**Background**

Apple and pear growers pick from ladders and carry fruit to bins on the ground. They need a self-propelled orchard picking platform. It creeps along the row while four pickers fill bins on board. We expect to sell 120 a year.

**Goals**

- Pickers reach fruit 4.0 m up with their hands no more than 2.0 m above their feet. They board at a floor no higher than 1.2 m.
- Ratings: 250 kg of people and gear on each side, 500 kg of bins on board, and 500 kg at each end where bins come and go.
- The platform picks up empty bins standing ahead in the row and sets full ones on the ground behind. There is room for three on board.
- The standing width is at least 2.2 m in wide alleys.
- The floor stays level across side slopes of up to 7°.
- It creeps at 2 km/h and climbs a 10% grass slope at full load.
- It turns from one alley into the next, 4 m over, in one sweep.

**Constraints**

- Bins are 1,120 x 1,120 x 550 mm and weigh 32 kg empty. They stand on corner feet 140 mm square and 80 mm high.
- Overall width is at most 2.0 m for narrow alleys, with the wheels straight.
- Empty mass is at most 3.2 t, for the growers' trailers.
- Guard rails stand at least 1.0 m above the pickers' feet.
- People must not be raised when the machine is overloaded or leaning dangerously. If drive power fails, someone on the ground can bring them down.
- It works outdoors in rain, mud and dust, and is washed with a hose.
- Works cost is at most €45,000, with at most €30,000 of dedicated tooling in all.

The designer's answer:

**What the orchard puts on the wheels**

1. **Gross load.** The ratings add up to 2,000 kg. With 2,900 kg empty that is 4,900 kg, or 48 kN. A 10% slope takes 4.8 kN and soft grass about 8%, or 3.8 kN. The tyres must push 8.6 kN.

**Raising people without losing the bins**

2. **One scissor stage.** Parallel lifting arms are simpler. But between floors at 1.2 and 2.0 m, arms of 2,400 mm would carry the deck about 240 mm lengthways, away from the bin lifts. A two-stage scissor stacks more arms under the lowest floor and needs more pins. In a single scissor, fixed pivots one above the other at the rear let the deck rise straight. Arms of 2,400 mm take the floor from 1,050 to 2,500 mm.

3. **One central ram, 100 mm bore.** Deck, balconies and the scissor's share weigh about 1,000 kg (estimate), and their payload is 1,000 kg: 19.6 kN. The ram's leverage is worst at the bottom, where it needs 4.0 times the load, or 78 kN. At 180 bar it gives 7,854 mm² x 18 N/mm² = 141 kN. At the top the factor is 3.2.

4. **Arms.** They are 100 x 60 x 8 tube in S355, with lined bushes on 35 mm pins and a 50 mm centre shaft. A 160 x 60 x 10 yoke takes the ram's thrust, and cheeks at its ends lead the torque into the arms.

**Two widths in one alley**

5. **Sliding balconies.** A fixed 2.2 m floor breaks the 2.0 m limit. Hinged flaps give only two widths. Each balcony slides 570 mm and stops anywhere. It hangs on two 65 x 45 x 8 channels over four sealed track rollers. With 250 kg at the outer edge of one end, the channel sees 2,450 N x 0.69 m / 20.5 cm³ = 82 MPa. Relief at 30 bar limits the inward pull to 2.3 kN, in case someone is in the way. That can still crush a picker against a bin, so before release each guard rail, knee rail and kick plate must get a pressure-sensitive edge on its inside that stops the balcony and backs it off.

**Staying upright on a side slope**

6. **Tilt the axles, not the deck.** With a levelled deck on a leaning chassis, 7° would move a floor at 2.0 m, and its two tonnes, about 200 mm downhill. So each axle swings ±8.5° about its pinion line, which keeps the cardan shafts straight. Each 80 mm ram pulls 68 kN at 170 mm, or 11.5 kNm. One loaded balcony edge asks 2,450 N x 1.32 m = 3.2 kNm of the pair.

**Creeping and turning**

7. **One motor for four wheels.** Four wheel motors need brakes at the wheels and a way to share the oil. The cost aim favours one 28 cm³ motor, a two-speed gearbox and two bought axles. At 250 bar it gives 111 Nm; times 80, that is 8.9 kNm before losses. The drive is rated at 4.4 kNm, and the slope needs 8.6 kN x 0.39 m = 3.4 kNm. The 600 Nm brake sits on the gearbox output, so it holds in either gear and between them.

8. **Both axles steer 30°.** With a 2,150 mm wheelbase the turning radius is 1,075 / tan 30° = 1.86 m. Front steering alone would double it. At full lock a 50 mm ram still pulls 22.6 kN x 0.188 m = 4.2 kNm. Whether that turns the wheels of a fully loaded axle at standstill is to be tested.

**Bins from the ground to the deck and back**

9. **Roller track.** Rollers stand at 65 mm pitch, so a 140 mm foot on the track always rests on two. They are 77 mm wide in rails 78 mm inside. Nylon would swell outdoors by more than that play, so they are glass-filled polypropylene. Counterweighted pawls let a bin aboard and rise behind it.

10. **Rear lift with two forks.** The forks are 1,000 mm apart on one carriage with 1,600 mm of travel. The upper one meets the track at every deck height, and the lower one reaches the ground. A direct ram of that stroke would stand 3.8 m high when extended. Two 800 mm rams with leaf chains over pulleys double the travel. At 100 bar they lift 12.5 kN; bin and carriage weigh 6.8 kN.

11. **Front lift on four arms.** Its pivots are 143 mm apart on the towers and 170 mm on the head. The tines therefore dip at the ground, to run under a bin, and slope toward the deck at the top. With the arms level, 610 kg x 0.8 m asks 4.8 kNm, plus under 1 kNm for the changing slope. The 63 mm ram gives 10.4 kNm there and 7.1 kNm at the top.

**Power and safe stopping**

12. **Bays between the wheels.** The 28 kW diesel sits on the left; tanks, valves, battery and controller sit on the right. The battery's strap bears on two rubber buffers, squeezed from 10 to 8 mm: bare steel would leave a case that is 1 mm low loose. Two stop buttons in series drop all valves and set the brake. Tilt sensors and the lift ram's pressure sensor feed the raising interlock. A cable from a knob on the step opens the ram's lowering valve.

13. **Hoses and harness.** They reach the deck in one 50 mm sleeve. Its loop rolls out in a trough and stays between the wheels. Where the harness enters the console's pedestal, a bare cut edge could chafe it through and bridge the console's stop button. So a 10 mm half-round bar is welded under that edge, the harness passes 3 mm below it, and a grommet lines the 88 mm hole in the console's floor.

**What 120 a year allows**

- Frames: sawn tube and channel with laser-cut plates, welded in jigs. Bosses are bored in line after welding.
- Tanks, hoods and console: laser-cut and folded sheet.
- Floors: punched with collared holes for grip and drainage.
- Pins: turned 42CrMo4, hardened, ground and zinc-plated.
- Rollers: 254 per machine, or 30,480 a year. They alone earn a mould; everything else uses general tools and simple jigs, to hold the tooling aim.
- Bought: axles, engine, pumps, gearbox, rams, valves, bearings and switches.

**Order of assembly and service**

1. Weld, bore and paint the frames.
2. Hang the axles, gearbox and cardan shafts.
3. Fit the power pack, tanks, valves and controller.
4. Pin in the scissor and its ram, then lower the deck on.
5. Slide in the balconies, after setting their brass guide screws to the welded width.
6. Fit track, console, rear mast, carriage and front lift.
7. Lay hoses, fit wheels, fill, bleed and test.

For work beneath, two struts swing over and chock the scissor's rollers, with the deck at about 2,000 mm.

**Check against the brief**

The model doesn't yet have the changes that this text calls for: it still lacks the balconies' pressure-sensitive edges and the 3° hold on levelling for the turn into the next alley, and its end gates and bin sensors still keep the balconies from closing over a full track.

- Fruit at 4.0 m: met. The balcony floor reaches 2,466 mm, so hands reach 4.47 m.
- Boarding height: met, 1,050 mm, or 1,150 mm beyond 3° of levelling.
- Ratings: met for ram force; the structure is to be tested.
- Bins picked up and set down: to be tested. A full bin needs a push to leave the lower fork. Its force is still to be worked out, and the fork must get a steeper tip or a pusher if that is too much for a hand.
- Three bins: met for room, with 3,480 mm between pawls for 3,360 mm. The track's rating covers only 500 kg in all, so three full bins are outside it.
- Standing width: met, 2,540 mm.
- Overall width: met with the track's ends free, 1,810 mm over step and stop button; missed with three bins aboard. The shut end gates enter the bins' way after about 120 mm of closing, so the balconies can't come in over a full track, and the floors alone still span 2,540 - 2 x 120 = 2,300 mm. Before release the gates must be changed to clear the bins as the balconies close, and still bar the ends; the bin sensors must then no longer block the closing.
- Side slope: met for swing, 8.5°; the controller's levelling is to be tested. Beyond 3° the deck must not come below 1,150 mm, nor the rear lock pass 22°, to clear the tyres.
- Speed and climb: met by calculation, 2.0 km/h: 13.6 rpm x 80 x 28 cm³ = 30 l/min, of the pump's 84 l/min.
- Next alley: met at 3.7 m up to 3° of levelling; missed beyond it, at 4.4 m. A question to the buyer: may the floor lean by 7 - 3 = 4° in such a turn, with the deck down? Then the controller can hold levelling at 3° and allow full lock.
- Empty mass: met by calculation, 2,900 kg of 3,200 kg. With under a tenth to spare, the first machine is to be weighed with its oil and hoses.
- Guard rails: met, 1,060 mm above the balcony floors and 1,026 mm above the deck's middle.
- Raising interlocks: sensors are fitted; the controller's program is to be written and tested.
- Lowering without power: to be tested.
- Rain, mud and washing: to be tested.
- Cost and tooling: not costed. Parts, labour, jigs and the mould must be priced before release. The single drive motor, bought axles and single mould serve both aims.
- Pickers safe from a closing balcony: missed. Still to be worked out are pressure-sensitive edges that give further than the balcony runs on once its valve shuts, and a cable to them that follows 570 mm of travel.

design.py (build123d, millimetres) builds the pieces and their assembly, and ends with product, the parts list, where each made piece names the folder of its shop programs. Part 1 of 6:

FILE: design.py
"""Self-propelled orchard picking platform: four-wheel drive and steering, levelling axles, a scissor deck with two balconies
a roller track for bins and a bin lift at each end. x is to the vehicle's right, y forward, z up."""
import functools
import math
from typing import NamedTuple

from build123d import *


# ---- Running gear. Tubes are (width, height, wall); rams are (bore, rod, tube, pin, eye, eye width, closed length, stroke).
TRACK, AXLE_Y = 1430, {"rear": -980, "front": 1170}
TYRE_D, TYRE_W, TYRE_LUGS, LUG_H, CROWN_W, CROWN_DROP = 780, 368, 16, 30, 140, 45  # 31 x 15.50-15
RIM_D, RIM_W, RIM_DISC = 381, 330, 10
STUDS, STUD_D, STUD_CIRCLE, HUB_PILOT = 6, 18, 205, 161  # six M18 x 1.5 on 205, centre bore 161
AXLE_Z = TYRE_D / 2
KINGPIN_X, STEER_ARM, STEER_Z, STEER_ANCHOR_X, STEER_LOCK = 485, 225, 55, 175, 30
TRUNNION_D, TRUNNION_Y, SUPPORT_W, SUPPORT_BOLT_X = 90, 155, 40, 80
LEVEL_X, LEVEL_Y, LEVEL_FOOT_Z, LEVEL_TOP_Z, LEVEL_TILT = 170, 130, -40, 260, 8.5
PINION_END, OUTPUT_ENDS, FLANGE_D, FLANGE_CIRCLE, FLANGE_T = 240, (-150, 340), 100, 76, 10
GEARBOX_Y, GEARBOX_INPUT_X, OUTPUT_NECK, BRAKE_D, BRAKE_L = 110, -135, 40, 140, 120
GEARBOX_BOLTS = [(x, y) for x in (-180, 60) for y in (-80, 80)]
HUB_RATIO, BEVEL_RATIO, SLOW_RATIO = 6, 3.5, 3.8  # 80 : 1 in slow
SAE_A, SAE_B = (82.55, 106.4), (101.6, 146)  # SAE J744 two-bolt flanges: pilot, bolt spacing
STEER_RAM = (50, 30, 60, 25, 50, 30, 545, 232)
LEVEL_RAM = (80, 40, 92, 25, 50, 30, 272, 56)

# ---- Chassis
RAIL, RAIL_X, RAIL_Z, RAIL_REAR, RAIL_FRONT = (80, 140, 6), 285, 620, -1520, 1920
RAIL_IN, RAIL_OUT = RAIL_X - RAIL[0] / 2, RAIL_X + RAIL[0] / 2
RAIL_BOTTOM, RAIL_TOP = RAIL_Z - RAIL[1] / 2, RAIL_Z + RAIL[1] / 2
CROSS_TUBE, CROSS_TUBE_Y = (80, 120, 6), (-450, 450, 1500)
POST = (80, 80, 5)
HITCH_BOTTOM, HITCH_TOP, REAR_BEAM_L = 320, 915, 730
TOWER_BOTTOM, TOWER_TOP, TOWER_TUBE, TOWER_TUBE_Z = 480, 1040, (60, 4), 985
TOWER_BOSS_L = 84
CRADLE_L, CRADLE_H, CRADLE_T, CRADLE_PLAY = 690, 55, 5, 0.4
AXLE_PLATE, GEARBOX_PLATE = (480, 20), (260, 10)  # length and thickness
AXLE_PLATE_Y, RAM_WINDOW, RAM_WINDOW_Y = 40, (120, 110), LEVEL_Y + 5  # middles from the axle; the window passes a levelling ram with its ports
LUG_T, CAP_T, KEEPER_T, PAD_W, PAD_T = 10, 4, 8, 24, 8
TREADS, TREAD_T, STILE_Y, STILE_T, STEP_ARM_L = [(-848, 350), (-760, 690)], 4, (1904, 2204), 8, 495  # access step, ahead of the deck's end
LOWERING_KNOB = (-705, 530)  # on the step's front stile, clear of the deck
STRUT_Y, STRUT_PIN_H, STRUT_T, STRUT_BORE, STRUT_NOSE = 1490, 65, 22, 20.2, (-315, 5)  # service struts
STRUT_SWING = 180 + math.degrees(math.asin(STRUT_PIN_H / math.hypot(*STRUT_NOSE)) + math.atan(STRUT_NOSE[1] / STRUT_NOSE[0]))
SENSOR_Z, SENSOR_PITCH = 900, 44  # row sensors on the towers
SENSOR_AHEAD, SENSOR_BRACKET = 240, (290, 70, 6)  # they look past the pedestal of the lowered deck

# ---- Bays between the wheels: engine on the left, tanks and valves on the right
BAY_Y, BAY_T, BAY_IN, BAY_OUT, BAY_BOTTOM, BAY_WALL, TRAY_T = 409, 6, 440, 870, 240, 560, 4
BAY_FLOOR = BAY_BOTTOM + TRAY_T
HOOD_T, HOOD_IN, HOOD_BOTTOM, ENGINE_HOOD_Z, TANK_HOOD_Z = 1.5, 540, 535, 865, 790
HOOD_BOLTS = [(560, 570), (800, 570)]
ENGINE_X, CRANK_Z, BELL_Y, PTO = -665, 430, -190, (156, 230, 60)
ENGINE_FEET = [(x, y) for x in (-150, 150) for y in (-70, 170)]
TANK_X, TANK_W, TANK_H, TANK_T, TANK_FOOT, TANK_LIP = 670, 300, 500, 2.5, 38, 5
OIL_TANK, FUEL_TANK = (-290, 230), (-88, 166)  # place and length along y: 30 and 22 litres, with room to expand
NECK_X = 115  # the fillers stand outside the closed balcony
NECK, NIPPLE_Z, NIPPLE_WAIST = (50, 3, 56), (60, 120), (12, 12, 0.5)  # waist for the hose clamp: its middle from the mouth, width, depth
SUCTION_NIPPLE, RETURN_NIPPLE, FUEL_NIPPLE = (32, 25, 36), (16, 12, 36), (8, 5, 30)  # outside, bore, length
NIPPLE_FOOT = (4, 5)  # collar for the weld: how far it stands out, and its height
VALVE_BANK, VALVE_BOLTS = (640, 100), [(x, y) for x in (-145, 145) for y in (-25, 25)]
VALVE_FLOWS = {"rear steering": 7, "levelling": 2, "front steering": 7, "front lift": 7, "rear lift": 11, "deck lift": 15, "right balcony": 7, "left balcony": 7}  # l/min; they set the axes' speeds
BATTERY, BATTERY_AT, STRAP_T, STRAP_FOOT = (278, 175, 190), (625, 300), 3, 32  # case size L3
STRAP_BUFFER, STRAP_BUFFER_X = (10, 6, 25, 8), 90  # hole, stem, head and squeezed height
BOX, BOX_AT, BOX_BOLT_X = (200, 200, 50), (300, 470), 60  # controller
BOARD, BOARD_Z, BOARD_HOLE_D = (160, 160, 1.6), 14, 3.2
BOARD_HOLES = [(x, y) for x in (-75, 75) for y in (-75, 75)]
BOARD_INLET, COIL_PLUG_Y, INPUT_PLUG_Y, PLUG_Z = [(-62, 66), (-52.5, 66)], 20, -66, BOARD_Z + 10  # minus and plus terminals, and the rows of plugs
LID_SCREWS = [(x, y) for x in (-92, 92) for y in (-92, 92)]
LOOM_D, LOOM_LOW, LOOM_HIGH = 50, (420, 600), (545, -152)  # sleeve of hoses and harness, on the chassis and under the deck
LOOM_MOUTH, LOOM_LOOP_Y, LOOM_CLIP_Y = 320, 0, (650, 1090)  # its loop has slack for the deck's full height, and stays between the wheels when the deck is down
TROUGH, TROUGH_T, P_CLIP = (110, 20), 3, (20, 3, 40)  # width and height; the clip's width, thickness and screw distance
HOSE_HOLE, WIRE_HOLE = 54, 10
BAY_STOP, BAY_ISOLATOR, BAY_SOUNDER, PANEL_HOLE = (50, 480), (140, 480), (20, 420), 22.5

# ---- Scissor
FLOOR_Z, FLOOR_LOW, FLOOR_HIGH = 1510, 1050, 2500
ARM, ARM_L, ARM_OVER, INNER_X, OUTER_X = (60, 100, 8), 2400, 36, 283, 370
PIVOT_Y, STRIP_T, WHEEL_D, WHEEL_W = -1000, 5, 102, 59
PIVOT_Z = RAIL_TOP + STRIP_T + WHEEL_D / 2
FOOT_SPACER, FOOT_SPACER_Z = (120, 60, 6), 632
TOP_PIN_DROP = 169  # upper pins below the floor
BOSS_D, BOSS_L, BOSS_PLAY, BUSH = 50, 68, 0.1, (35, 39, 50)
CENTRE_BOSS_D, CENTRE_BOSS_L, CENTRE_BUSH = 66, 80, (50, 55, 40)  # two bushes in each boss
THRUST_RING, GUIDE_WASHER, THRUST_PLAY = (66, 50.5, 4), (70, 35.5, 3), 0.25
SUPPORT_RINGS = {35: (45, 2.5), 50: (62, 3)}  # DIN 988: outside and thickness
CHEEK_T, CHEEK_L, INNER_TUBE, INNER_TUBE_Y, RAM_TUBE, RAM_TUBE_Y = 8, 230, (100, 80, 5), (-950, -500), (120, 80, 10), 1065
YOKE, YOKE_FACE, ARM_SENSOR_Y = (160, 60, 10), 240, -1050
YOKE_CHEEK_Y, YOKE_CHEEK_Z, YOKE_CHEEK_RIM = (50, 320), (-26, 40), 6  # its lap on the outer arm, and its rim round the yoke for the weld
LIFT_BASE, LIFT_TOP, LIFT_LUG_T = (950, -150), (340, 135), 15  # ram pins on the inner and outer frame
LIFT_RAM = (100, 56, 115, 35, 70, 58, 703, 457)
ROLL_FROM, ROLL_TO = 797, 1402  # travel of the lower rollers
# Pins: diameter and grip; DIN 471 circlips: groove diameter, thickness, width, grams
SMALL_PIN, RAM_PIN, PIVOT_PIN, ROLLER_PIN, TOWER_PIN, PULLEY_PIN = (20, 43.5), (25, 52.5), (35, 90.5), (35, 128), (35, 156), (20, 54.5)
GUIDE_PIN = (35, 79.5, 14)  # its long head runs in the keeper
CLIPS = {20: (19, 1.2, 2.6, 1.3), 25: (23.9, 1.2, 3, 1.9), 35: (33, 1.5, 3.9, 4.1), 50: (47, 2, 5.1, 10.2)}
PIN_PLAY, PIN_HEAD, PIN_RIM, PIN_TAIL, PORT_H = 0.05, 5, 4, 6, 10

# ---- Deck; heights are from its floor
DECK_Y, DECK_L, FLOOR_W, FLOOR_T = 330, 3000, 1390, 3
GRIP_D, GRIP_H, GRIP_PITCH = 14, 2.5, 80  # collared holes in the floors, for grip and drainage
BIN_SENSOR_AT, BIN_SENSOR_HOLE = (50, 1250), 12  # beside the gates' line; its cable's gland passes through the floor
END_BEAM, END_BEAM_L, SOCKET = (60, 110, 5), 1320, (42, 42, 3.5)
DECK_END, DECK_IN, DECK_UNDER = DECK_L / 2, DECK_L / 2 - END_BEAM[0], -END_BEAM[1]
HOOP_X = (END_BEAM_L + SOCKET[0]) / 2
DECK_CHANNEL, DECK_CHANNEL_X = (120, 60, 8), 480
SUB_BEAM, SUB_BEAM_Y, SUB_Z = (60, 100, 5), 1460, DECK_UNDER - DECK_CHANNEL[0] / 2
SPINE_X, SPINE_T, SPINE_RELIEF, BEARER, BEARER_Y = 107, 10, 12, (60, 40, 4), -590  # the relief clears the yoke when the deck is down
SIDE_TUBE, SIDE_TUBE_X, GUSSET_T = (50, 50, 3), 635, 5
TAB_X, TAB_W, TAB_T, TAB_BOLT_Z = 452, 52, 8, -172
GUARD_BAR, GUARD_BAR_Z, GUARD_BAR_R, HANGER_T = (25, 25, 2), -260, 100, 5
HANGER_SPACER, SPACER_EDGE, GUARD_BAR_LIFT, LARGE_WASHER = (14, 8.5, 5.6), 0.3, 6, (24, 8.4, 2)
GUARD_BAR_PATH = [(-675, 48), (-480, 0), (480, 0), (675, 48)]
TRACK_BAR, TRACK_BAR_L, TRACK_FOOT, TRACK_FOOT_X = (50, 50, 3), 1120, (50, 35, 3), 400
TRACK_SLEEVE = (57, 57, 3)
TRACK_Z = TRACK_FOOT[1] + TRACK_BAR[1]
TRACK_RAIL_Y, TRACK_BOLT_Y, TRACK_NOSE_BOLT_Y = (-885, 1265), 427.5, 205
TRACK_BOLTS_AT = [y + dy for y, pair in zip(TRACK_RAIL_Y, ((-TRACK_BOLT_Y, TRACK_BOLT_Y), (-TRACK_BOLT_Y, TRACK_NOSE_BOLT_Y))) for dy in pair]
TRACK_BAR_Y = [*TRACK_BOLTS_AT, sum(TRACK_RAIL_Y) / 2]  # the last carries both rails' ends at their joint
FLOOR_RIB, FLOOR_RIB_Y = (40, 25, 2.5), sorted([*TRACK_BOLTS_AT[:3], TRACK_BAR_Y[-1], -885, 0, 515, 1310])  # under each track bar but the foremost, and the floor's seam
HOOP, HOOP_H, HOOP_R, HOOP_BAR, HOOP_BAR_Z, HOOP_BOLT_Z = (34, 3), 1060, 100, (27, 2), 880, -55
HOOP_PATH = [(-HOOP_X, -100), (-HOOP_X, HOOP_H), (HOOP_X, HOOP_H), (HOOP_X, -100)]

# ---- Roller rails
ROLLER_D, ROLLER_W, ROLLER_BORE, ROLLER_Z = 50, 77, 8.4, 36
RAIL_W, RAIL_T, RAIL_WALL, RAIL_KNEE, RAIL_FLARE, RAIL_LEAD_IN, GAUGE_X = 86, 4, 52, 55, 42, 150, 520
ROLLER_TOP = ROLLER_Z + ROLLER_D / 2
ROLLER_PITCH, FORK_HOLES, TINE_HOLES, TRACK_HOLES, RAIL_END, TINE_END, TRACK_END = 65, 25, 17, 33, 21.5, 28, 26.5  # a bin's foot always stands on two rollers
TIP_W, TIP_T, TIP_TOP, TIP_DEPTH, TIP_NOSE, TIP_HEEL, TIP_TILT, TIP_FLAT = 74, 4, 22, 38, 140, 120, 30, -6.6
HEEL_WHEEL_D, NOSE_WHEEL_D, TIP_WHEEL_W, TIP_BORE, TIP_WASHER = 44, 62, 20, 8.5, (16, 8.4, 1.6)
HEEL_WHEEL, STOP_WHEEL, TINE_WHEEL = (TIP_HEEL - 16, 2), (16 - TIP_NOSE, -7), (16 - TIP_NOSE, 9)  # (y, z) from the tip's bolt
# Pawls at the track's ends and the forks' roots; points are (y toward the nose, z) from the pivot
PAWL_T, PAWL_BORE, PAWL_PLAY, PAWL_Z, PAWL_NOSE, PAWL_SPACER = 12, 12.2, 0.5, 24, (115, 77), (24, 12.5, 7)
PAWL_BAR, PAWL_BAR_AT, PAWL_STOP, PAWL_STOP_Y = (30, 1280), (-60, -66), (20, 65), 96  # diameter and length
PAWL_HANDLE, PAWL_HANDLE_X, TRACK_HANDLE_LEAN, FORK_HANDLE_LEAN = (600, 6), 628, 35, -12
PAWL_SWING = math.degrees(math.atan(PAWL_BAR_AT[1] / PAWL_BAR_AT[0]) - math.asin((PAWL_Z + PAWL_BAR[0] / 2) / math.hypot(*PAWL_BAR_AT)))
STRIKER_X, STRIKER_Z = 270, (120, 135)  # finger of the track's end plate: its inner end, and its edges above the rail's underside

# ---- Balconies, drawn fully out; heights are from the deck's floor
BALCONY_OUT, BALCONY_IN, BALCONY_TRAVEL, BALCONY_TOP = 1320, 685, 570, -37
EDGE_BEAM, STUB_POST, STUB_POST_Y, STUB_POST_TOP = (50, 70, 4), (50, 50, 4), 1410, 30
EDGE_X, EDGE_IN = BALCONY_OUT - EDGE_BEAM[0] / 2, BALCONY_OUT - EDGE_BEAM[0]
SLIDE, SLIDE_L, SLIDE_Z, SLIDE_NEAR, SLIDE_FAR = (65, 45, 8), 980, -72.5, 1388, -1333
SLIDE_BEARING, SLIDE_BEARING_X, SLIDE_BEARING_DZ = (20, 47, 25), (320, 630), (-0.95, 0.95)  # track roller NUTR 20
STUB_D, STUB_PILOT, STUB_SEAT = 36, 32, 31
SLIDE_GUIDE, GUIDE_OUT, SLIDE_PLAY = (10, 20), 3, 0.5  # brass screw in each stub's end, and how far it stands out
BALCONY_RIB, BALCONY_RIB_Y = (40, 60, 3), (-1290, -850, -420, 0, 420, 850, 1290)
BALCONY_RAM, BALCONY_RAM_Y, BALCONY_RAM_Z = (40, 25, 50, 20, 40, 25, 742, 570), (-270, -150), -72
HOSE_LANE_Y = sum(BALCONY_RAM_Y) / 2
SMALL_LUG = (46, 30, 8)  # width, pin height, thickness
STEM, STEM_BOLT_Z, STEM_TOP, STEM_FLANGE_T, STEM_CHEEK_T = (41, 41, 3), -15, 134, 6, 5
KICK_BAR, KICK_BAR_L, KICK_BAR_Z, KICK_PLATE_T, KICK_BOLT_Y = (26, 2), 600, 60, 2, (-640, 640)
KICK_BOLTS = [(y, STEM_BOLT_Z) for y in (-STUB_POST_Y, STUB_POST_Y)] + [(y, BALCONY_TOP - EDGE_BEAM[1] / 2) for y in KICK_BOLT_Y]
GUARD, GUARD_FOOT, GUARD_LEAN, GUARD_H, GUARD_R, GUARD_BOLTS = (34, 3), (1278, 175), 7, 840, 70, (30, 170)
GUARD_HOLE, GUARD_BUSH = 13, (12.8, 8.5, GUARD[0])
GUARD_PATH = [(-STUB_POST_Y, 0), (-STUB_POST_Y, GUARD_H), (STUB_POST_Y, GUARD_H), (STUB_POST_Y, 0)]
KNEE_RAIL, KNEE_Z, POST_FOOT, POST_BOLT = (27, 2), 420, -130, -105
GATE, GATE_R, GATE_PIVOT, GATE_HOLE, EAR_T, EAR_GAP = (30, 4), 70, (-85, 835), 10.5, 8, 30.6
GATE_SPACER = (16, GATE_HOLE, EAR_GAP)
GATE_STOP = (-50, -(GATE[0] + GATE_SPACER[0]) / 2)
GATE_PATH = [(62, 0), (-577, 0), (-577, -400), (3, -400)]
GATE_SWING = 180 - 2 * math.degrees(math.atan2(-GATE_STOP[1], -GATE_STOP[0]))

# ---- Console at the deck's front right corner; profiles are (y from the deck's end, z from its floor)
PEDESTAL_X, PEDESTAL_W, PEDESTAL_T, CONSOLE_Z = 668, 110, 3, 1000
PEDESTAL_BACK = [(60, -230), (1.5, -130), (1.5, 200), (150, 330), (30, 880), (70, CONSOLE_Z)]
PEDESTAL_FRONT = [(240, -230), (380, 330), (300, 860), (355, CONSOLE_Z)]
CONSOLE_X, CONSOLE_W, CONSOLE_T, COVER_T = 540, 370, 3, 2
CONSOLE_BACK, CONSOLE_FRONT, CONSOLE_SCREW_X = 30, 420, 140
CONSOLE_HOLE, EDGE_BAR = 88, (10, 160)  # for hoses and harness; the half-round bar's width and length
PANEL_LOW, PANEL_SLOPE, PANEL_L = (CONSOLE_BACK - 2.5, CONSOLE_Z + 130), 42, 370
PANEL_HIGH = (PANEL_LOW[0] + PANEL_L * math.cos(math.radians(PANEL_SLOPE)), PANEL_LOW[1] + PANEL_L * math.sin(math.radians(PANEL_SLOPE)))
COLUMN_AT, JOYSTICK_AT, STOP_AT, KEY_AT, GAUGE_AT = (30, 185), (-135, 70), (-135, 300), (135, 300), (0, 305)  # on the panel
SWITCHES_AT = [(35 + x, 45) for x in range(-119, 120, 34)]  # deck, two balconies, two bin lifts, gear, rear steering and steering mode
MANUAL_AT, MANUAL_BOLTS = 265, (-170, 170)
CLINCH = {5: (6.4, 8.7, 2), 6: (8.7, 11, 4)}  # self-clinching nuts: shank, body, height

# ---- Rear lift
MAST, MAST_X, MAST_Y, MAST_BOTTOM, MAST_TOP = (90, 55, 8), 720, -1995, 245, 2480
MAST_BACK = MAST_Y - MAST[0] / 2
MAST_ARM, BEAM, MAST_BEAM_Z = (30, 60, 4), (60, 60, 6), (425, 897)
MAST_BEAM_Y = RAIL_REAR - POST[1] - CRADLE_T - BEAM[0] / 2 - CRADLE_PLAY
SLEEVE, SLEEVE_L, SLEEVE_X, MAST_SLEEVE_X, SLEEVE_SCREWS = (68, 68, 3.5), 150, 200, -430, 80
REAR_RAM, REAR_RAM_X, REAR_RAM_Y, REAR_RAM_Z, PULLEY_Z = (40, 25, 50, 20, 40, 25, 1078, 800), 702, -2080, 340, 1808
PULLEY_RIM, GROOVE_D, GROOVE_W = 100, 84, 14
PULLEY_BUSH, MAST_STOP, BRACKET_T, LATCH_T, SEAT_T = (20, 23, 20), (24, 12.5, MAST[0] - 2 * MAST[2]), 6, 4, 20
PULLEY_D, PULLEY_W, HEAD_W, HEAD_TOP, HEAD_SKIRT, HEAD_T, FORK_W = 96, 22, 108, 60, 125, 4, 50
COLLAR_Z, COLLAR_T, CHAIN_LUG_Z, REAR_PORT_Z, HEAD_SCREW_Z = 950, 20, 900, (1030, 1060), -65
COLLAR_IN, COLLAR_OUT, COLLAR_RIB, ANCHOR_HOLE = -15, 72, (50, 8), 12.5  # its edges from the ram; height and thickness of its rib
FORK_Z, FORK_LEVELS, FORK_Y, FORK_BEAM_Y, FORK_DOWN, FORK_UP = 860, 1000, -2498.5, (-1900, -1745), 780, 820
CARRIAGE_X, CARRIAGE_T, MAST_ROLLER, ROLLER_SPACER = 650, 10, (72, 29, 24), (44, 24.2, 15.5)
SIDE_ROLLER_D, ROLLER_REACH, ROLLER_SHIMS = 22, 33, (35, 25, 3)
MAST_ROLLERS = [(MAST_Y + 0.95, 1090), (MAST_Y - 0.95, 1590)]  # the load holds the lower on the post's front flange and the upper on its back one
MAST_MITRE, RAMP_T, FORK_TIP = 60, 20, 3.5  # at the bottom the lower rollers leave the posts on ramps and the forks tip by FORK_TIP
STAY, STAY_FOOT, STAY_HEAD = (30, 40, 3), (-1915, 830), (-1775, 1850)
END_HOOP_D, END_HOOP_R = 12, 18
END_HOOP_PATH = [(-49, 8), (-49, 122), (76, 122), (76, 72), (49, 44), (49, 8)]
BACK_PLATE, BACK_PLATE_T, BACK_BOLT_X, LATCH_X, CLAMP_X, PIPE_Z = (830, 882, 1040), 4, 385, 175, 525, (985, 1010)

# ---- Front lift
FRONT_ARM, FRONT_ARM_L, FRONT_ARM_X, FRONT_PIVOT_Z = (60, 80, 5), 800, 210, 760
FRONT_ANGLE, FRONT_LOW, FRONT_HIGH, TOWER_SPAN, HEAD_SPAN = 20, -41.5, 35.5, 143, 170
FRONT_RAM, FRONT_RAM_BASE, CRANK, CRANK_TUBE_Y = (63, 35, 73, 25, 50, 30, 471, 242), (1540, 370), (141, -141), 130
HEAD_PLATE_Y, HEAD_PLATE_W, HEAD_NOTCH = 75, 594, (270, -14)
HEAD_FORK_W, HEEL_PLAY = PIVOT_PIN[1] - 0.5, 1  # over a pair of cheeks; the pawl's end play takes up the scatter of plate and welds
HEEL_NOSE, HEEL_CHIN, HEEL_SPACER = (104, 91), 55, (48, 35.5, ROLLER_PIN[1] - HEAD_FORK_W - PAWL_T - HEEL_PLAY)  # heel pawls on the upper pins
HEEL_SWING = math.degrees(math.atan(HEEL_CHIN / HEEL_NOSE[0]) - math.atan(HEAD_NOTCH[1] / (HEAD_PLATE_Y + LUG_T)))

BIN, BIN_H, BIN_FOOT, BIN_FOOT_H, FORK_BIN_Y, DECK_BIN_Y = 1120, 550, 145, 80, -2670, -1135

EDGE_BREAK = 0.3  # on the cut edges of large sheet pieces that hands meet

S355, S235, C45, CRMO = "structural steel S355", "mild steel S235", "steel C45", "alloy steel 42CrMo4"
YELLOW, GREEN, DARK_GREEN, ZINC, BLACK, GREY = "#f2a900 paint", "#0f6b38 paint", "#1f4034 paint", "zinc steel", "black paint", "#9aa59d paint"
HEX = {6: (10, 4, 8), 8: (13, 5.3, 9.2), 10: (16, 6.4, 11.4), 12: (18, 7.5, 14.4), 16: (24, 10, 19.6)}  # across flats, head, lock nut
PAN = {3: (5.6, 2.4), 4: (8, 3.1), 5: (9.5, 3.7)}
PITCH = {3: 0.5, 4: 0.7, 5: 0.8, 6: 1, 8: 1.25, 10: 1.5, 12: 1.75, 16: 2}


# ---------------------------------------------------------------- sketches and features that many pieces share
def rhs(width, height, wall):
    """Rectangular hollow section."""
    with BuildSketch() as section:
        RectangleRounded(width, height, 2 * wall)
        RectangleRounded(width - 2 * wall, height - 2 * wall, wall, mode=Mode.SUBTRACT)
    return section.sketch


def ring(diameter, wall):
    with BuildSketch() as section:
        Circle(diameter / 2)
        if wall:
            Circle(diameter / 2 - wall, mode=Mode.SUBTRACT)
    return section.sketch


def outline(*corners):
    """A polygon; a corner (x, y, r) is rounded with r."""
    with BuildSketch() as flat:
        with BuildLine():
            Polyline(*[corner[:2] for corner in corners], close=True)
        make_face()
        for x, y, radius in (corner for corner in corners if len(corner) == 3):
            fillet(flat.vertices().sort_by_distance((x, y, 0))[0], radius)
    return flat.sketch


def channel(width, depth, wall):
    """Rolled channel, its back on the x axis."""
    w = width / 2
    return outline((-w, 0), (w, 0), (w, depth), (w - wall, depth), (w - wall, wall), (wall - w, wall), (wall - w, depth), (-w, depth))


def lug(centre, radius, *corners):
    """A plate with a round end about centre; its other corners run anticlockwise."""
    def tangent(corner, side):
        reach = Vector(corner) - Vector(centre)
        return Vector(centre) + reach.normalized().rotate(Axis.Z, side * math.degrees(math.acos(radius / reach.length))) * radius
    start, end = tangent(corners[-1], 1), tangent(corners[0], -1)
    with BuildSketch() as flat:
        with BuildLine():
            Polyline(end, *corners, start)
            TangentArc(start, end, tangent=start - Vector(corners[-1]))
        make_face()
    return flat.sketch


def offset_line(points, by):
    """The polyline moved to its left."""
    normals = [(Vector(b) - Vector(a)).normalized().rotate(Axis.Z, 90) for a, b in zip(points, points[1:])]
    return [tuple(Vector(p) + (m + n) * (by / (1 + m.dot(n))))[:2] for p, m, n in zip(points, normals[:1] + normals, normals + normals[-1:])]


def folded(points, t, radius=None):
    """Section of a sheet folded along a centre line; the inside radius is one thickness unless given."""
    radius = radius or t
    turns = [(Vector(b) - Vector(a)).cross(Vector(c) - Vector(b)).Z for a, b, c in zip(points, points[1:], points[2:])]
    faces = []
    for side in (1, -1):
        line = offset_line(points, side * t / 2)
        faces.append([line[0], *[(*p, radius + t * (turn * side < 0)) for p, turn in zip(line[1:], turns)], line[-1]])
    return outline(*faces[0], *reversed(faces[1]))


def bent(points, radius, section):
    """A section swept along a bent line in the XZ plane."""
    with BuildLine(Plane.XZ) as path:
        FilletPolyline(*points, radius=radius)
    line = path.wire()
    start = Vector(points[0][0], 0, points[0][1])
    sweep(Plane(start, (0, 1, 0), Vector(points[1][0], 0, points[1][1]) - start) * section, line)


def holes(plane, diameter, *points, depth=4000, start=None):
    """Holes square to a plane: right through, or from start to depth."""
    with Locations(*[plane * Pos(x, y, 0 if start is None else start + depth / 2) for x, y in points]):
        Cylinder(diameter / 2, abs(depth), mode=Mode.SUBTRACT)


def block(x, y, z, mode=Mode.ADD, radius=0, about=Axis.Z):
    """A box between pairs of coordinates, its edges along one axis rounded."""
    with BuildPart() as box:
        with Locations((sum(x) / 2, sum(y) / 2, sum(z) / 2)):
            Box(abs(x[1] - x[0]), abs(y[1] - y[0]), abs(z[1] - z[0]))
        if radius:
            fillet(box.edges().filter_by(about), radius)
    add(box.part, mode=mode)


def rod(diameter, start, end, mode=Mode.ADD):
    """A cylinder between two points."""
    with Locations(Plane((Vector(start) + Vector(end)) / 2, z_dir=Vector(end) - Vector(start))):
        Cylinder(diameter / 2, (Vector(end) - Vector(start)).length, mode=mode)


def cut_edges(sheet, t):
    """The edges of a sheet's outline and slots, on both its sides."""
    touching = {}
    for face in sheet.faces():
        for edge in face.edges().filter_by(lambda edge: not edge.is_closed and abs(edge.length - t) > 0.01):
            touching.setdefault(edge, []).append(face.normal_at(edge @ 0.5))
    return [edge for edge, normals in touching.items() if normals[0].dot(normals[-1]) < 0.5]


def row(pitch, count):
    return [pitch * (k - (count - 1) / 2) for k in range(count)]


def circle_of(diameter, count, start=0):
    return [(diameter / 2 * math.cos(a), diameter / 2 * math.sin(a)) for a in (math.radians(start + 360 * k / count) for k in range(count))]


def thread(d, start, end, male=False, pitch=None):
    return {"male": male, "d": d, "pitch": pitch or PITCH[d], "from": list(start), "to": list(end)}


PIECES, AS_CUT = {}, {}


def named(part, name, entry):
    part.label, PIECES[name] = name, entry
    return part


def piece(entry):
    """Enters the piece that a make_ function gives in the parts list, under the function's name."""
    def enter(make):
        folder = make.__name__.removeprefix("make_")
        listed = entry if "bought" in entry else {"folder": folder, **entry}
        return functools.cache(lambda: named(make(), folder.replace("_", " ").capitalize(), listed))
    return enter


def made(material, finish):
    return piece({"material": material, "finish": finish})


def brushed(t):
    """Sheet of thickness t that is too large for the tumbler: its cut edges are broken with a power brush at the bench. AS_CUT keeps its shape before that."""
    def break_edges(make):
        @functools.wraps(make)
        def broken():
            blank = AS_CUT[make.__name__.removeprefix("make_")] = make()
            return chamfer(cut_edges(blank, t), EDGE_BREAK)
        return broken
    return break_edges


def bought(what, material, finish, grams, **more):
    return piece({"bought": what, "material": material, "finish": finish, "grams": grams, **more})


# ---------------------------------------------------------------- fasteners, pins and rams
def hexagon_bolt(d, length):
    with BuildPart() as bolt:
        with BuildSketch():
            RegularPolygon(HEX[d][0] / 2, 6, major_radius=False)
        extrude(amount=HEX[d][1])
        rod(d, (0, 0, 0), (0, 0, -length))
    return bolt.part


def plain_nut(d, across_flats, height):
    with BuildPart() as nut:
        with BuildSketch():
            RegularPolygon(across_flats / 2, 6, major_radius=False)
        extrude(amount=height)
        holes(Plane.XY, d, (0, 0))
    return nut.part


@functools.cache
def make_bolt(d, length):
    """In a tapped hole it is set with thread-locking compound."""
    return named(hexagon_bolt(d, length), f"Bolt M{d}x{length}", {"bought": f"ISO4017 M{d}x{length}"})


@bought("hexagon bolt ISO 4014 M8 x 100, 8.8, plain shank", "bolt steel", ZINC, 44, threads=[thread(8, (0, 0, -78), (0, 0, -100), True)])
def make_axle_bolt():
    """A roller turns on its shank. It clamps nothing: its lock nut is run up until it touches the rail."""
    return hexagon_bolt(8, 100)


@piece({"bought": "ISO4035 M8"})
def make_jam_nut():
    return plain_nut(8, 13, 4)


@functools.cache
def make_clinch_nut(d):
    shank, body, height = CLINCH[d]
    with BuildPart() as nut:
        revolve(Plane.XZ * outline((d / 2, -0.9), (shank / 2, -0.9), (shank / 2, 0), (body / 2, 0), (body / 2, height), (d / 2, height)), Axis.Z)
    return named(nut.part, f"Clinch nut M{d}", {"bought": f"CLINCH M{d}"})


def screw_pad():
    """Welded to a thin wall, to give an M8 screw its length of thread."""
    with BuildPart() as pad:
        with BuildSketch():
            RectangleRounded(PAD_W, PAD_W, 5)
        extrude(amount=PAD_T)
        holes(Plane.XY, 8, (0, 0))
    return pad.part


@made(S355, YELLOW)
def make_socket_pad():
    return screw_pad()


@made(S355, GREEN)
def make_sleeve_pad():
    return screw_pad()


@functools.cache
def make_nut(d):
    with BuildPart() as nut:
        with BuildSketch():
            RegularPolygon(HEX[d][0] / 2, 6, major_radius=False)
        extrude(amount=0.75 * HEX[d][2])
        rod(0.92 * HEX[d][0], (0, 0, 0), (0, 0, HEX[d][2]))
        holes(Plane.XY, d, (0, 0))
    return named(nut.part, f"Nut M{d}", {"bought": f"ISO7040 M{d}"})


@functools.cache
def make_screw(d, length):
    with BuildPart() as screw:
        revolve(Plane.XZ * outline((0, -length), (d / 2, -length), (d / 2, 0), (PAN[d][0] / 2, 0), (PAN[d][0] / 2, PAN[d][1], 0.5 * PAN[d][1]), (0, PAN[d][1])), Axis.Z)
    return named(screw.part, f"Screw M{d}x{length}", {"bought": f"ISO7045 M{d}x{length}"})


@functools.cache
def make_circlip(d):
    """Drawn as a plain ring, without its gap and lugs"""
    groove, t, wide, grams = CLIPS[d]
    with BuildPart() as clip:
        extrude(ring(groove + 2 * wide, wide), t)
    entry = {"bought": f"external retaining ring for a {d} mm shaft, {t} thick, for a DIN 471 groove of {groove} x {t + 0.1:.1f}", "material": "spring steel", "finish": "blackened spring steel", "grams": grams}
    return named(clip.part, f"Circlip {d}", entry)


def flat_ring(outside, bore, t):
    with BuildPart() as washer:
        extrude(ring(outside, (outside - bore) / 2), t)
    return washer.part


@functools.cache
def make_support_ring(d):
    """Gives a circlip a face over the mouth of a boss."""
    outside, t = SUPPORT_RINGS[d]
    washer = flat_ring(outside, d, t)
    return named(washer, f"Support ring {d}", {"bought": f"hardened support washer DIN 988 S {d} x {outside} x {t}", "material": "spring steel", "finish": "steel", "grams": round(washer.volume * 0.00785)})


def grooved_end(d, grip):
    """Profile of a shank's end below z = -grip, with its DIN 471 groove."""
    r, floor, wide, end = (d - PIN_PLAY) / 2, CLIPS[d][0] / 2, CLIPS[d][1] + 0.1, -grip - PIN_TAIL
    return [(0, end), (r - 1, end), (r, end + 1), (r, -grip - wide), (floor, -grip - wide), (floor, -grip), (r, -grip)]


def headed_pin(d, grip, high=PIN_HEAD):
    with BuildPart() as pin:
        head = d / 2 + PIN_RIM
        revolve(Plane.XZ * outline(*grooved_end(d, grip), ((d - PIN_PLAY) / 2, 0), (head, 0), (head, high - 1), (head - 1, high), (0, high)), Axis.Z)
    return pin.part


def sleeve(outside, bore, length, edge=1):
    """A turned ring about z, chamfered inside and out."""
    with BuildPart() as turned:
        extrude(ring(outside, (outside - bore) / 2), length / 2, both=True)
        chamfer(turned.edges().filter_by(GeomType.CIRCLE), edge)
    return turned.part


@made(CRMO, ZINC)
def make_small_pin():
    return headed_pin(*SMALL_PIN)


@made(CRMO, ZINC)
def make_ram_pin():
    return headed_pin(*RAM_PIN)


@made(CRMO, ZINC)
def make_pivot_pin():
    return headed_pin(*PIVOT_PIN)


@made(CRMO, ZINC)
def make_guide_pin():
    return headed_pin(*GUIDE_PIN)


@made(CRMO, ZINC)
def make_roller_pin():
    return headed_pin(*ROLLER_PIN)


@made(CRMO, ZINC)
def make_tower_pin():
    return headed_pin(*TOWER_PIN)


@made(CRMO, ZINC)
def make_pulley_pin():
    return headed_pin(*PULLEY_PIN)


def wrapped_bush(bore, outside, length):
    """Stands on z = 0; housing H7, shaft f7."""
    with BuildPart() as bush:
        rod(outside, (0, 0, 0), (0, 0, length))
        chamfer(bush.edges().filter_by(GeomType.CIRCLE), 1, math.tan(math.radians(20)), reference=bush.faces().filter_by(GeomType.CYLINDER)[0])
        holes(Plane.XY, bore, (0, 0))
        chamfer(bush.edges().filter_by(GeomType.CIRCLE).filter_by(lambda edge: abs(edge.radius - bore / 2) < 0.01), 0.1 * (outside - bore))
        block(row(0.1 + 0.008 * outside, 2), (-outside, 0), (0, length), Mode.SUBTRACT)  # the joint
    return bush.part


@bought("wrapped composite bush 35 x 39 x 50", "mild steel strip with sintered bronze and PTFE lining", "tin-plated steel", 87)
def make_bush():
    return wrapped_bush(*BUSH)


def ram_name(size, fitted="holding valve"):
    return f"hydraulic cylinder {size[0]}/{size[1]} x {size[7]} with {fitted}, eye ends for {size[3]} mm pins, 180 bar"


def ram_stations(size, neck=None):
    """From the base pin: the barrel's base, its floor, the piston's length, and the barrel's mouth."""
    base = 0.72 * size[4]
    return base, base + 0.25 * size[0], 0.55 * size[0], size[6] - (neck or base) - 4


def ram_eye(size, way):
    _, _, _, pin, eye, wide, _, _ = size
    rod(eye, (-wide / 2, 0, 0), (wide / 2, 0, 0))
    block((-wide / 2, wide / 2), (-0.36 * eye, 0.36 * eye), (0, way * 0.74 * eye))
    holes(Plane.YZ, pin + 0.1, (0, 0))


def ram_ports(size):
    _, floor, piston, _ = ram_stations(size)
    return floor + 14, floor + piston + size[7] - 6


def port_way(angle):
    return Vector(1, 0, 0).rotate(Axis.Z, angle)


def ram_barrel(size, angles=(180,), neck=None, ports=None):
    """Base pin along x at the origin, rod toward +z; the G 1/4 ports point to the given angles."""
    bore, rod_d, tube, *_, stroke = size
    base, floor, piston, mouth = ram_stations(size, neck)
    with BuildPart() as barrel:
        rod(tube, (0, 0, base), (0, 0, mouth))
        chamfer(barrel.edges().filter_by(GeomType.CIRCLE), 2)
        for z in ports or ram_ports(size):
            for angle in angles:
                rod(21, (0, 0, z), port_way(angle) * (tube / 2 + PORT_H) + (0, 0, z))
        ram_eye(size, 1)
        rod(bore, (0, 0, floor), (0, 0, floor + piston + stroke), Mode.SUBTRACT)
        rod(rod_d + 0.1, (0, 0, floor), (0, 0, mouth), Mode.SUBTRACT)
    return barrel.part


def ram_rod(size):
    """Rod with its piston; the rod's pin lies along x at the origin."""
    base, floor, piston, _ = ram_stations(size)
    with BuildPart() as moving:
        rod(size[0] - 0.1, (0, 0, floor - size[6]), (0, 0, floor + piston - size[6]))
        rod(size[1], (0, 0, floor - size[6]), (0, 0, -base + 2))
        ram_eye(size, -1)
    return moving.part


STEER_RAM_NAME = ram_name(STEER_RAM, "holding valve and 5 V stroke sensor")
LEVEL_RAM_NAME = ram_name(LEVEL_RAM, "hose-burst valves and 5 V stroke sensor")
LIFT_RAM_NAME = ram_name(LIFT_RAM, "holding and pull-to-lower valve and 5 V pressure sensor")


@bought(STEER_RAM_NAME, "steel", YELLOW, 5200)
def make_steering_barrel():
    return ram_barrel(STEER_RAM, [90])


@bought(STEER_RAM_NAME, "steel", "chrome", 3400)
def make_steering_rod():
    return ram_rod(STEER_RAM)


@bought(LEVEL_RAM_NAME, "steel", GREY, 6800)
def make_levelling_barrel():
    return ram_barrel(LEVEL_RAM)


@bought(LEVEL_RAM_NAME, "steel", "chrome", 3600)
def make_levelling_rod():
    return ram_rod(LEVEL_RAM)


@bought(LIFT_RAM_NAME, "steel", GREY, 21000)
def make_lift_barrel():
    return ram_barrel(LIFT_RAM)


@bought(LIFT_RAM_NAME, "steel", "chrome", 15500)
def make_lift_rod():
    return ram_rod(LIFT_RAM)


@bought(ram_name(BALCONY_RAM), "steel", GREY, 4600)
def make_balcony_barrel():
    return ram_barrel(BALCONY_RAM)


@bought(ram_name(BALCONY_RAM), "steel", "chrome", 3100)
def make_balcony_rod():
    return ram_rod(BALCONY_RAM)


@bought(ram_name(FRONT_RAM), "steel", GREY, 5800)
def make_front_barrel():
    return ram_barrel(FRONT_RAM)


@bought(ram_name(FRONT_RAM), "steel", "chrome", 3900)
def make_front_rod():
    return ram_rod(FRONT_RAM)


REAR_RAM_NAME, REAR_RAM_NECK = ram_name(REAR_RAM).replace("eye ends", "eye and fork"), 130


@bought(REAR_RAM_NAME, "steel", ZINC, 6000)
def make_rear_barrel():
    return ram_barrel(REAR_RAM, (45, 135), REAR_RAM_NECK, [z - REAR_RAM_Z for z in REAR_PORT_Z])


@bought(REAR_RAM_NAME, "steel", "chrome", 4800, threads=[thread(6, (side * FORK_W / 2, 0, HEAD_SCREW_Z), (side * (FORK_W / 2 - 12), 0, HEAD_SCREW_Z)) for side in (-1, 1)])
def make_rear_rod():
    _, floor, piston, _ = ram_stations(REAR_RAM)
    with BuildPart() as moving:
        rod(REAR_RAM[0] - 0.1, (0, 0, floor - REAR_RAM[6]), (0, 0, floor + piston - REAR_RAM[6]))
        rod(REAR_RAM[1], (0, 0, floor - REAR_RAM[6]), (0, 0, -70))
        block((-FORK_W / 2, FORK_W / 2), (-20, 20), (-75, 20), radius=12, about=Axis.X)  # fork for the pulley
        block((-PULLEY_W / 2 - 0.5, PULLEY_W / 2 + 0.5), (-20, 20), (-56, 20), Mode.SUBTRACT)
        holes(Plane.YZ, REAR_RAM[3] + 0.1, (0, 0))
        for side in (-1, 1):
            holes(Plane.YZ, 6, (0, HEAD_SCREW_Z), start=side * FORK_W / 2, depth=-side * 12)
    return moving.part


# ---------------------------------------------------------------- chassis
TOWER_Y = RAIL_FRONT + POST[1] / 2
HEAD_PIN = Vector(0, FRONT_ARM_L, 0).rotate(Axis.X, FRONT_ANGLE) + Vector(0, TOWER_Y, FRONT_PIVOT_Z)
LINK_Z = FRONT_PIVOT_Z - TOWER_SPAN
LINK_ANGLE = math.degrees(math.asin((HEAD_PIN.Z - HEAD_SPAN - LINK_Z) / FRONT_ARM_L))
LINK_Y = HEAD_PIN.Y - FRONT_ARM_L * math.cos(math.radians(LINK_ANGLE))


@made(S355, YELLOW)
def make_chassis_rail():
    with BuildPart() as rail:
        extrude(Plane.XZ * rhs(*RAIL), (RAIL_FRONT - RAIL_REAR) / 2, both=True)
    return rail.part


@made(S355, YELLOW)
def make_cross_tube():
    with BuildPart() as tube:
        extrude(Plane.YZ * rhs(*CROSS_TUBE), RAIL_IN, both=True)
    return tube.part


@made(S355, YELLOW)
def make_rear_beam():
    with BuildPart() as beam:
        extrude(Plane.YZ * rhs(*POST), REAR_BEAM_L / 2, both=True)
    return beam.part


@made(S355, YELLOW)
def make_hitch_post():
    with BuildPart() as post:
        extrude(rhs(*POST), HITCH_TOP - HITCH_BOTTOM)
    return post.part


def cradle(bolts):
    """Takes a cross member of the rear mast; the origin is that member's middle."""
    side, floor = (BEAM[0] + CRADLE_T) / 2 + CRADLE_PLAY, -(BEAM[1] + CRADLE_T) / 2
    top = floor - CRADLE_T / 2 + CRADLE_H
    with BuildPart() as seat:
        extrude(Plane.YZ * folded([(-side, top), (-side, floor), (side, floor), (side, top)], CRADLE_T, 1.5 * CRADLE_T), CRADLE_L / 2, both=True)
        holes(Plane.XZ, 13, *[(x, 0) for x in bolts])
    return seat.part


@made(S355, YELLOW)
def make_lower_cradle():
    return cradle([0])


@made(S355, YELLOW)
def make_upper_cradle():
    return cradle([-LATCH_X, LATCH_X])


@made(S355, YELLOW)
def make_tower():
    with BuildPart() as tower:
        extrude(Plane.XY.offset(TOWER_BOTTOM) * rhs(*POST), TOWER_TOP - TOWER_BOTTOM)
        holes(Plane.YZ, BOSS_D, (0, FRONT_PIVOT_Z), (LINK_Y - TOWER_Y, LINK_Z))
    return tower.part


@made(S355, YELLOW)
def make_sensor_bracket():
    """Lapped on a tower's outer wall; it carries a row sensor at its front end."""
    with BuildPart() as plate:
        with BuildSketch(Plane.YZ):
            RectangleRounded(*SENSOR_BRACKET[:2], 10)
        extrude(amount=SENSOR_BRACKET[2] / 2, both=True)
        holes(Plane.YZ, 5, *[(SENSOR_AHEAD / 2, z) for z in row(SENSOR_PITCH, 2)])
    return plate.part


@made(S355, YELLOW)
def make_tower_boss():
    """Welded into both walls; it carries a front arm's pin over its whole length."""
    return sleeve(BOSS_D - BOSS_PLAY, TOWER_PIN[0], TOWER_BOSS_L)


@made(S235, YELLOW)
def make_post_cap():
    with BuildPart() as cap:
        with BuildSketch():
            RectangleRounded(POST[0] - 4, POST[1] - 4, 8)
        extrude(amount=CAP_T)
    return cap.part


@made(S355, YELLOW)
def make_tower_tube():
    with BuildPart() as tube:
        extrude(Plane.YZ * ring(*TOWER_TUBE), RAIL_IN, both=True)
    return tube.part


@made(S355, YELLOW)
def make_axle_plate():
    """The strip beyond the levelling ram's windows ties the inner axle support to both rails."""
    with BuildPart() as plate:
        with BuildSketch():
            with Locations((0, AXLE_PLATE_Y)):
                RectangleRounded(2 * RAIL_OUT - 24, AXLE_PLATE[0], 10)
            with Locations(*[(x, RAM_WINDOW_Y) for x in row(2 * LEVEL_X, 2)]):
                SlotOverall(*RAM_WINDOW, rotation=90, mode=Mode.SUBTRACT)
        extrude(amount=AXLE_PLATE[1])
        holes(Plane.XY, 17.5, *[(x, y) for x in row(2 * SUPPORT_BOLT_X, 2) for y in row(2 * TRUNNION_Y, 2)])
    return plate.part


TILT_SENSOR_X = 160


@made(S355, YELLOW)
def make_gearbox_plate():
    with BuildPart() as plate:
        with BuildSketch():
            RectangleRounded(2 * RAIL_OUT - 24, GEARBOX_PLATE[0], 10)
        extrude(amount=GEARBOX_PLATE[1])
        holes(Plane.XY, 13, *GEARBOX_BOLTS)
        holes(Plane.XY, 5, *[(TILT_SENSOR_X, y) for y in row(SENSOR_PITCH, 2)])
    return plate.part


@made(S355, YELLOW)
def make_levelling_lug():
    reach = RAIL_IN - LEVEL_X
    with BuildPart() as plate:
        extrude(Plane.XZ * lug((0, 0), 30, (45, -31), (reach, -80), (reach, 26)), LUG_T / 2, both=True)
        holes(Plane.XZ, RAM_PIN[0], (0, 0))
    return plate.part


@made(S355, YELLOW)
def make_front_ram_lug():
    y, z = CROSS_TUBE_Y[-1] - FRONT_RAM_BASE[0], RAIL_Z - CROSS_TUBE[1] / 2 - FRONT_RAM_BASE[1]
    half = CROSS_TUBE[0] / 2
    with BuildPart() as plate:
        extrude(Plane.YZ * lug((0, 0), 30, (8, 56), (y + half + 45, z), (y + half + 20, z + 100), (y + half, z + 100), (y + half, z), (y - half, z), (y - half, z - 100)), LUG_T / 2, both=True)
        holes(Plane.YZ, RAM_PIN[0], (0, 0))
    return plate.part


@made(S355, YELLOW)
def make_foot_lug():
    bottom = FOOT_SPACER_Z - FOOT_SPACER[1] / 2 - 5 - PIVOT_Z
    with BuildPart() as plate:
        extrude(Plane.YZ * lug((0, 0), 42, (-70, bottom + 70), (-70, bottom), (70, bottom), (70, bottom + 70)), LUG_T / 2, both=True)
        holes(Plane.YZ, PIVOT_PIN[0], (0, 0))
    return plate.part

@made(S355, YELLOW)
def make_foot_spacer():
    with BuildPart() as tube:
        extrude(Plane.YZ * rhs(*FOOT_SPACER), BOSS_L / 2 + 1, both=True)
    return tube.part


@made(S355, YELLOW)
def make_wear_strip():
    with BuildPart() as strip:
        with BuildSketch():
            RectangleRounded(WHEEL_W - 4, ROLL_TO - ROLL_FROM + 80, 5)
        extrude(amount=STRIP_T)
    return strip.part


@made(S355, YELLOW)
def make_keeper():
    """Its slot holds the lower roller's pin down, and its inner face guides the scissor sideways."""
    slot = GUIDE_PIN[0] + 2 * PIN_RIM + 1.6
    with BuildPart() as plate:
        with BuildSketch(Plane.YZ):
            with Locations((0, -20)):
                RectangleRounded(ROLL_TO - ROLL_FROM + 96, 144, 20)
            SlotCenterToCenter(ROLL_TO - ROLL_FROM, slot, mode=Mode.SUBTRACT)
        extrude(amount=KEEPER_T / 2, both=True)
    return plate.part


@made(S355, YELLOW)
def make_strut_lug():
    with BuildPart() as plate:
        extrude(Plane.YZ * lug((0, 0), 24, (-26, -STRUT_PIN_H), (60, -STRUT_PIN_H)), LUG_T / 2, both=True)
        holes(Plane.YZ, SMALL_PIN[0], (0, 0))
    return plate.part


@made(S355, YELLOW)
def make_service_strut():
    """Stowed on the chassis rail. Swung back, it chocks the scissor's lower roller and holds the deck at about 2000 for work beneath"""
    sole = STRIP_T - STRUT_PIN_H
    with BuildPart() as strut:
        extrude(Plane.YZ * lug((0, 0), 26, STRUT_NOSE, (STRUT_NOSE[0] - 20, sole), (STRUT_NOSE[0] + 40, sole)), STRUT_T / 2, both=True)
        holes(Plane.YZ, STRUT_BORE, (0, 0))
    return strut.part


@made(S355, YELLOW)
def make_step_arm():
    with BuildPart() as arm:
        extrude(Plane.YZ * rhs(*BEAM), STEP_ARM_L / 2, both=True)
    return arm.part


@made(S235, YELLOW)
@brushed(STILE_T)
def make_step_stile():
    with BuildPart() as stile:
        extrude(Plane.XZ * outline((-700, 715, 15), (-812, 715, 15), (-905, 300, 15), (-790, 300, 15), (-665, 520, 30)), STILE_T / 2, both=True)
        holes(Plane.XZ, PANEL_HOLE, LOWERING_KNOB)  # for the knob in one stile and its cable in the other
    return stile.part


@made(S235, YELLOW)
@brushed(TREAD_T)
def make_step_tread():
    with BuildPart() as tread:
        extrude(Plane.XZ * folded([(-42, -36), (-42, 0), (42, 0), (42, -36)], TREAD_T), (STILE_Y[1] - STILE_Y[0] - STILE_T) / 2, both=True)
        holes(Plane.XY, 22, *[(0, y) for y in row(50, 5)])
    return tread.part


@made(S235, YELLOW)
@brushed(BAY_T)
def make_bay_bracket():
    with BuildPart() as bracket:
        with BuildSketch(Plane.XZ):
            add(outline((RAIL_OUT, RAIL_TOP - 15), (RAIL_OUT, RAIL_BOTTOM + 15), (BAY_IN - 10, BAY_BOTTOM - 5, 10), (BAY_OUT, BAY_BOTTOM - 5, 5), (BAY_OUT, 590, 5), (BAY_IN + 60, 590, 20), (BAY_IN, RAIL_TOP - 15, 20)))
            with Locations(*[(665, 420 + z) for z in row(46, 5)]):
                RectangleRounded(340, 38, 10, mode=Mode.SUBTRACT)  # cooling air
        extrude(amount=BAY_T / 2, both=True)
        holes(Plane.XZ, 6, *HOOD_BOLTS)
    return bracket.part


@made(S235, YELLOW)
def make_loom_trough():
    """Spans the tank bay; the loom's loop rolls out in it as the deck comes down."""
    x, low = TROUGH[0] / 2, -TROUGH_T / 2
    with BuildPart() as trough:
        extrude(Plane.XZ * folded([(-x, TROUGH[1]), (-x, low), (x, low), (x, TROUGH[1])], TROUGH_T), BAY_Y, both=True)
        holes(Plane.XY, 9, (-P_CLIP[2], LOOM_MOUTH - P_CLIP[0]), (0, 0))  # clip and drain
    return trough.part


@bought("rubber-lined P-clip 50 mm, band 20 wide, M8", "steel", ZINC, 50)
def make_loom_clip():
    """Band and lining are drawn as one"""
    wide, t, screw = P_CLIP
    with BuildPart() as clip:
        extrude(Plane.XZ * Pos(0, LOOM_D / 2 + t) * ring(LOOM_D + 2 * t - 1, t - 0.5), wide / 2, both=True)
        block((0, screw + 10), row(wide, 2), (0, t - 1))
        holes(Plane.XY, 8.4, (screw, 0))
    return clip.part


def bay_tray(floor_holes, wall_holes=()):
    """Floor and outer wall of a bay, as it stands on the right."""
    low, wall = BAY_BOTTOM + TRAY_T / 2, BAY_OUT - TRAY_T / 2
    with BuildPart() as tray:
        extrude(Plane.XZ * folded([(BAY_IN, low + 35), (BAY_IN, low), (wall, low), (wall, BAY_WALL)], TRAY_T), BAY_Y, both=True)
        for diameter, points in floor_holes:
            holes(Plane.XY, diameter, *points)
        for diameter, points in wall_holes:
            holes(Plane.YZ, diameter, *points)
    return tray.part


def tank_bolts(tank):
    return [(TANK_X + x, tank[0] + y) for x in row(TANK_W + TANK_FOOT + 6, 2) for y in row(tank[1] - 50, 2)]


STRAP_BOLTS = [(BATTERY_AT[0] + x, BATTERY_AT[1]) for x in row(BATTERY[0] + STRAP_FOOT + 12, 2)]
BANK_BOLTS = [(VALVE_BANK[0] + x, VALVE_BANK[1] + y) for x, y in VALVE_BOLTS]
BOX_BOLTS = [(BOX_AT[0] + y, BOX_AT[1]) for y in row(2 * BOX_BOLT_X, 2)]


@made(S235, YELLOW)
def make_engine_tray():
    return bay_tray([(11, [(-ENGINE_X - x, -y) for x, y in ENGINE_FEET]), (60, [(-ENGINE_X, -50), (-ENGINE_X + 120, 300)])])  # mounts; oil drain and exhaust


@made(S235, YELLOW)
def make_tank_tray():
    return bay_tray([(9, tank_bolts(OIL_TANK) + tank_bolts(FUEL_TANK) + STRAP_BOLTS + BANK_BOLTS)], [(6.6, BOX_BOLTS), (PANEL_HOLE, [BAY_STOP, BAY_ISOLATOR, BAY_SOUNDER])])


def bay_hood(top, vent_rows, fillers=(), grille_rows=0):
    """Top, outer side and both ends in one blank, as it stands on the right."""
    z, end, side = top - HOOD_T / 2, BAY_Y + BAY_T + HOOD_T / 2, BAY_OUT + 0.5 + HOOD_T / 2
    with BuildPart() as hood:
        extrude(Plane.YZ.offset(HOOD_IN) * folded([(-end, HOOD_BOTTOM), (-end, z), (end, z), (end, HOOD_BOTTOM)], HOOD_T), BAY_OUT - 4 - HOOD_IN, dir=(1, 0, 0))
        extrude(Plane.XZ * folded([(BAY_OUT - 20, z), (side, z), (side, HOOD_BOTTOM)], HOOD_T), end - 5, both=True)
        holes(Plane.XZ, 7.5, *HOOD_BOLTS)
        with BuildSketch(Plane.YZ.offset(side)):
            with Locations(*[(y, top - 60 - 28 * k) for y in row(240, 3) for k in range(vent_rows)]):
                SlotOverall(190, 10)
        extrude(amount=HOOD_T, both=True, mode=Mode.SUBTRACT)
        if grille_rows:  # in front of the cooler
            with BuildSketch(Plane.XZ.offset(end)):
                with Locations(*[((HOOD_IN + BAY_OUT) / 2 - 4 + x, top - 36 - 28 * k) for x in row(150, 2) for k in range(grille_rows)]):
                    RectangleRounded(142, 22, 5)
            extrude(amount=HOOD_T, both=True, mode=Mode.SUBTRACT)
        if fillers:
            holes(Plane.XY, NECK[0] + 8, *fillers)
    return hood.part


@made(S235, DARK_GREEN)
@brushed(HOOD_T)
def make_engine_hood():
    return bay_hood(ENGINE_HOOD_Z, 8, grille_rows=9)


@made(S235, DARK_GREEN)
@brushed(HOOD_T)
def make_tank_hood():
    return bay_hood(TANK_HOOD_Z, 2, [(TANK_X + NECK_X, tank[0]) for tank in (OIL_TANK, FUEL_TANK)])


def tank_shell(length, *nipples):
    """Both sides and one end of a tank, between its wrapper's floor and top."""
    x, y = (TANK_W - TANK_T) / 2, length / 2 - TANK_LIP
    with BuildPart() as shell:
        extrude(folded([(-x, y), (-x, -y), (x, -y), (x, y)], TANK_T), TANK_H, dir=(0, 0, 1))
        inside = outline((-length, TANK_T), (length / 2 - TANK_LIP, TANK_T, TANK_T), (length / 2 - TANK_LIP, TANK_H - TANK_T, TANK_T), (-length, TANK_H - TANK_T))
        extrude(Plane.YZ * inside, TANK_W, both=True, mode=Mode.INTERSECT)
        for (_, bore, _), z in zip(nipples, NIPPLE_Z):
            holes(Plane.YZ, bore, (0, z), start=0, depth=-TANK_W)
    return shell.part


def tank_wrapper(length):
    """Top, the other end, and the floor with its feet."""
    y, low, top = length / 2 - TANK_LIP + TANK_T / 2, TANK_T / 2, TANK_H - TANK_T / 2
    with BuildPart() as wrapper:
        extrude(Plane.YZ * folded([(-length / 2, low), (y, low), (y, top), (-length / 2, top)], TANK_T), TANK_W / 2 + TANK_LIP, both=True)
        block(row(TANK_W + 2 * TANK_FOOT, 2), row(length - 24, 2), (0, TANK_T), radius=6)
        holes(Plane.XY, 9, *[(x - TANK_X, y) for x, y in tank_bolts((0, length))])
        holes(Plane.XY, NECK[0] - 2 * NECK[1], (NECK_X, 0), start=TANK_H, depth=-TANK_T)
    return wrapper.part


@made(S235, BLACK)
def make_oil_tank_shell():
    return tank_shell(OIL_TANK[1], SUCTION_NIPPLE, RETURN_NIPPLE)


@made(S235, BLACK)
def make_oil_tank_wrapper():
    return tank_wrapper(OIL_TANK[1])


@made(S235, BLACK)
def make_fuel_tank_shell():
    return tank_shell(FUEL_TANK[1], FUEL_NIPPLE, FUEL_NIPPLE)


@made(S235, BLACK)
def make_fuel_tank_wrapper():
    return tank_wrapper(FUEL_TANK[1])


@made(S235, BLACK)
def make_filler_neck():
    with BuildPart() as neck:
        extrude(ring(*NECK[:2]), NECK[2])
    return neck.part


def hose_nipple(outside, bore, length):
    """Stands on z = 0; the hose's clamp sits in its waist."""
    r, (middle, wide, deep) = outside / 2, NIPPLE_WAIST
    low, high = length - middle - wide / 2, length - middle + wide / 2
    with BuildPart() as nipple:
        foot = [(r + NIPPLE_FOOT[0], 0), (r + NIPPLE_FOOT[0], NIPPLE_FOOT[1]), (r, NIPPLE_FOOT[1])]
        revolve(Plane.XZ * outline((bore / 2, 0), *foot, (r, low), (r - deep, low), (r - deep, high), (r, high), (r, length - 2), (r - deep, length), (bore / 2, length)), Axis.Z)
    return nipple.part


@made(S235, BLACK)
def make_suction_nipple():
    return hose_nipple(*SUCTION_NIPPLE)


@made(S235, BLACK)
def make_return_nipple():
    return hose_nipple(*RETURN_NIPPLE)


@made(S235, BLACK)
def make_fuel_nipple():
    return hose_nipple(*FUEL_NIPPLE)


def plug(bore, depth, head, height):
    """A soft stopper, half a millimetre over its bore, with its head on z = 0."""
    r = (bore + 0.5) / 2
    with BuildPart() as stopper:
        revolve(Plane.XZ * outline((0, -depth), (r - 1, -depth), (r, 2 - depth), (r, 0), (head / 2, 0), (head / 2, height, 0.3 * height), (0, height)), Axis.Z)
    return stopper.part


@bought("push-in filler cap with breather for a 50 mm neck", "rubber NBR", "black rubber", 110)
def make_filler_cap():
    return plug(NECK[0] - 2 * NECK[1], 20, 72, 20)


@functools.cache
def make_grommet(hole, panel):
    lip, wall = 0.5 + hole / 20, 2 + hole / 30
    half = [(hole / 2, panel / 2), (hole / 2 + lip, panel / 2), (hole / 2, panel / 2 + 2), (hole / 2 - wall, panel / 2 + 2)]
    with BuildPart() as grommet:
        revolve(Plane.XZ * outline(*half, *[(r, -z) for r, z in reversed(half)]), Axis.Z)
    entry = {"bought": f"open grommet for a hole of {hole} mm in a {panel} mm plate", "material": "rubber EPDM", "finish": "black rubber", "grams": round(grommet.part.volume * 0.0012, 1)}
    return named(grommet.part, f"Grommet {hole}", entry)
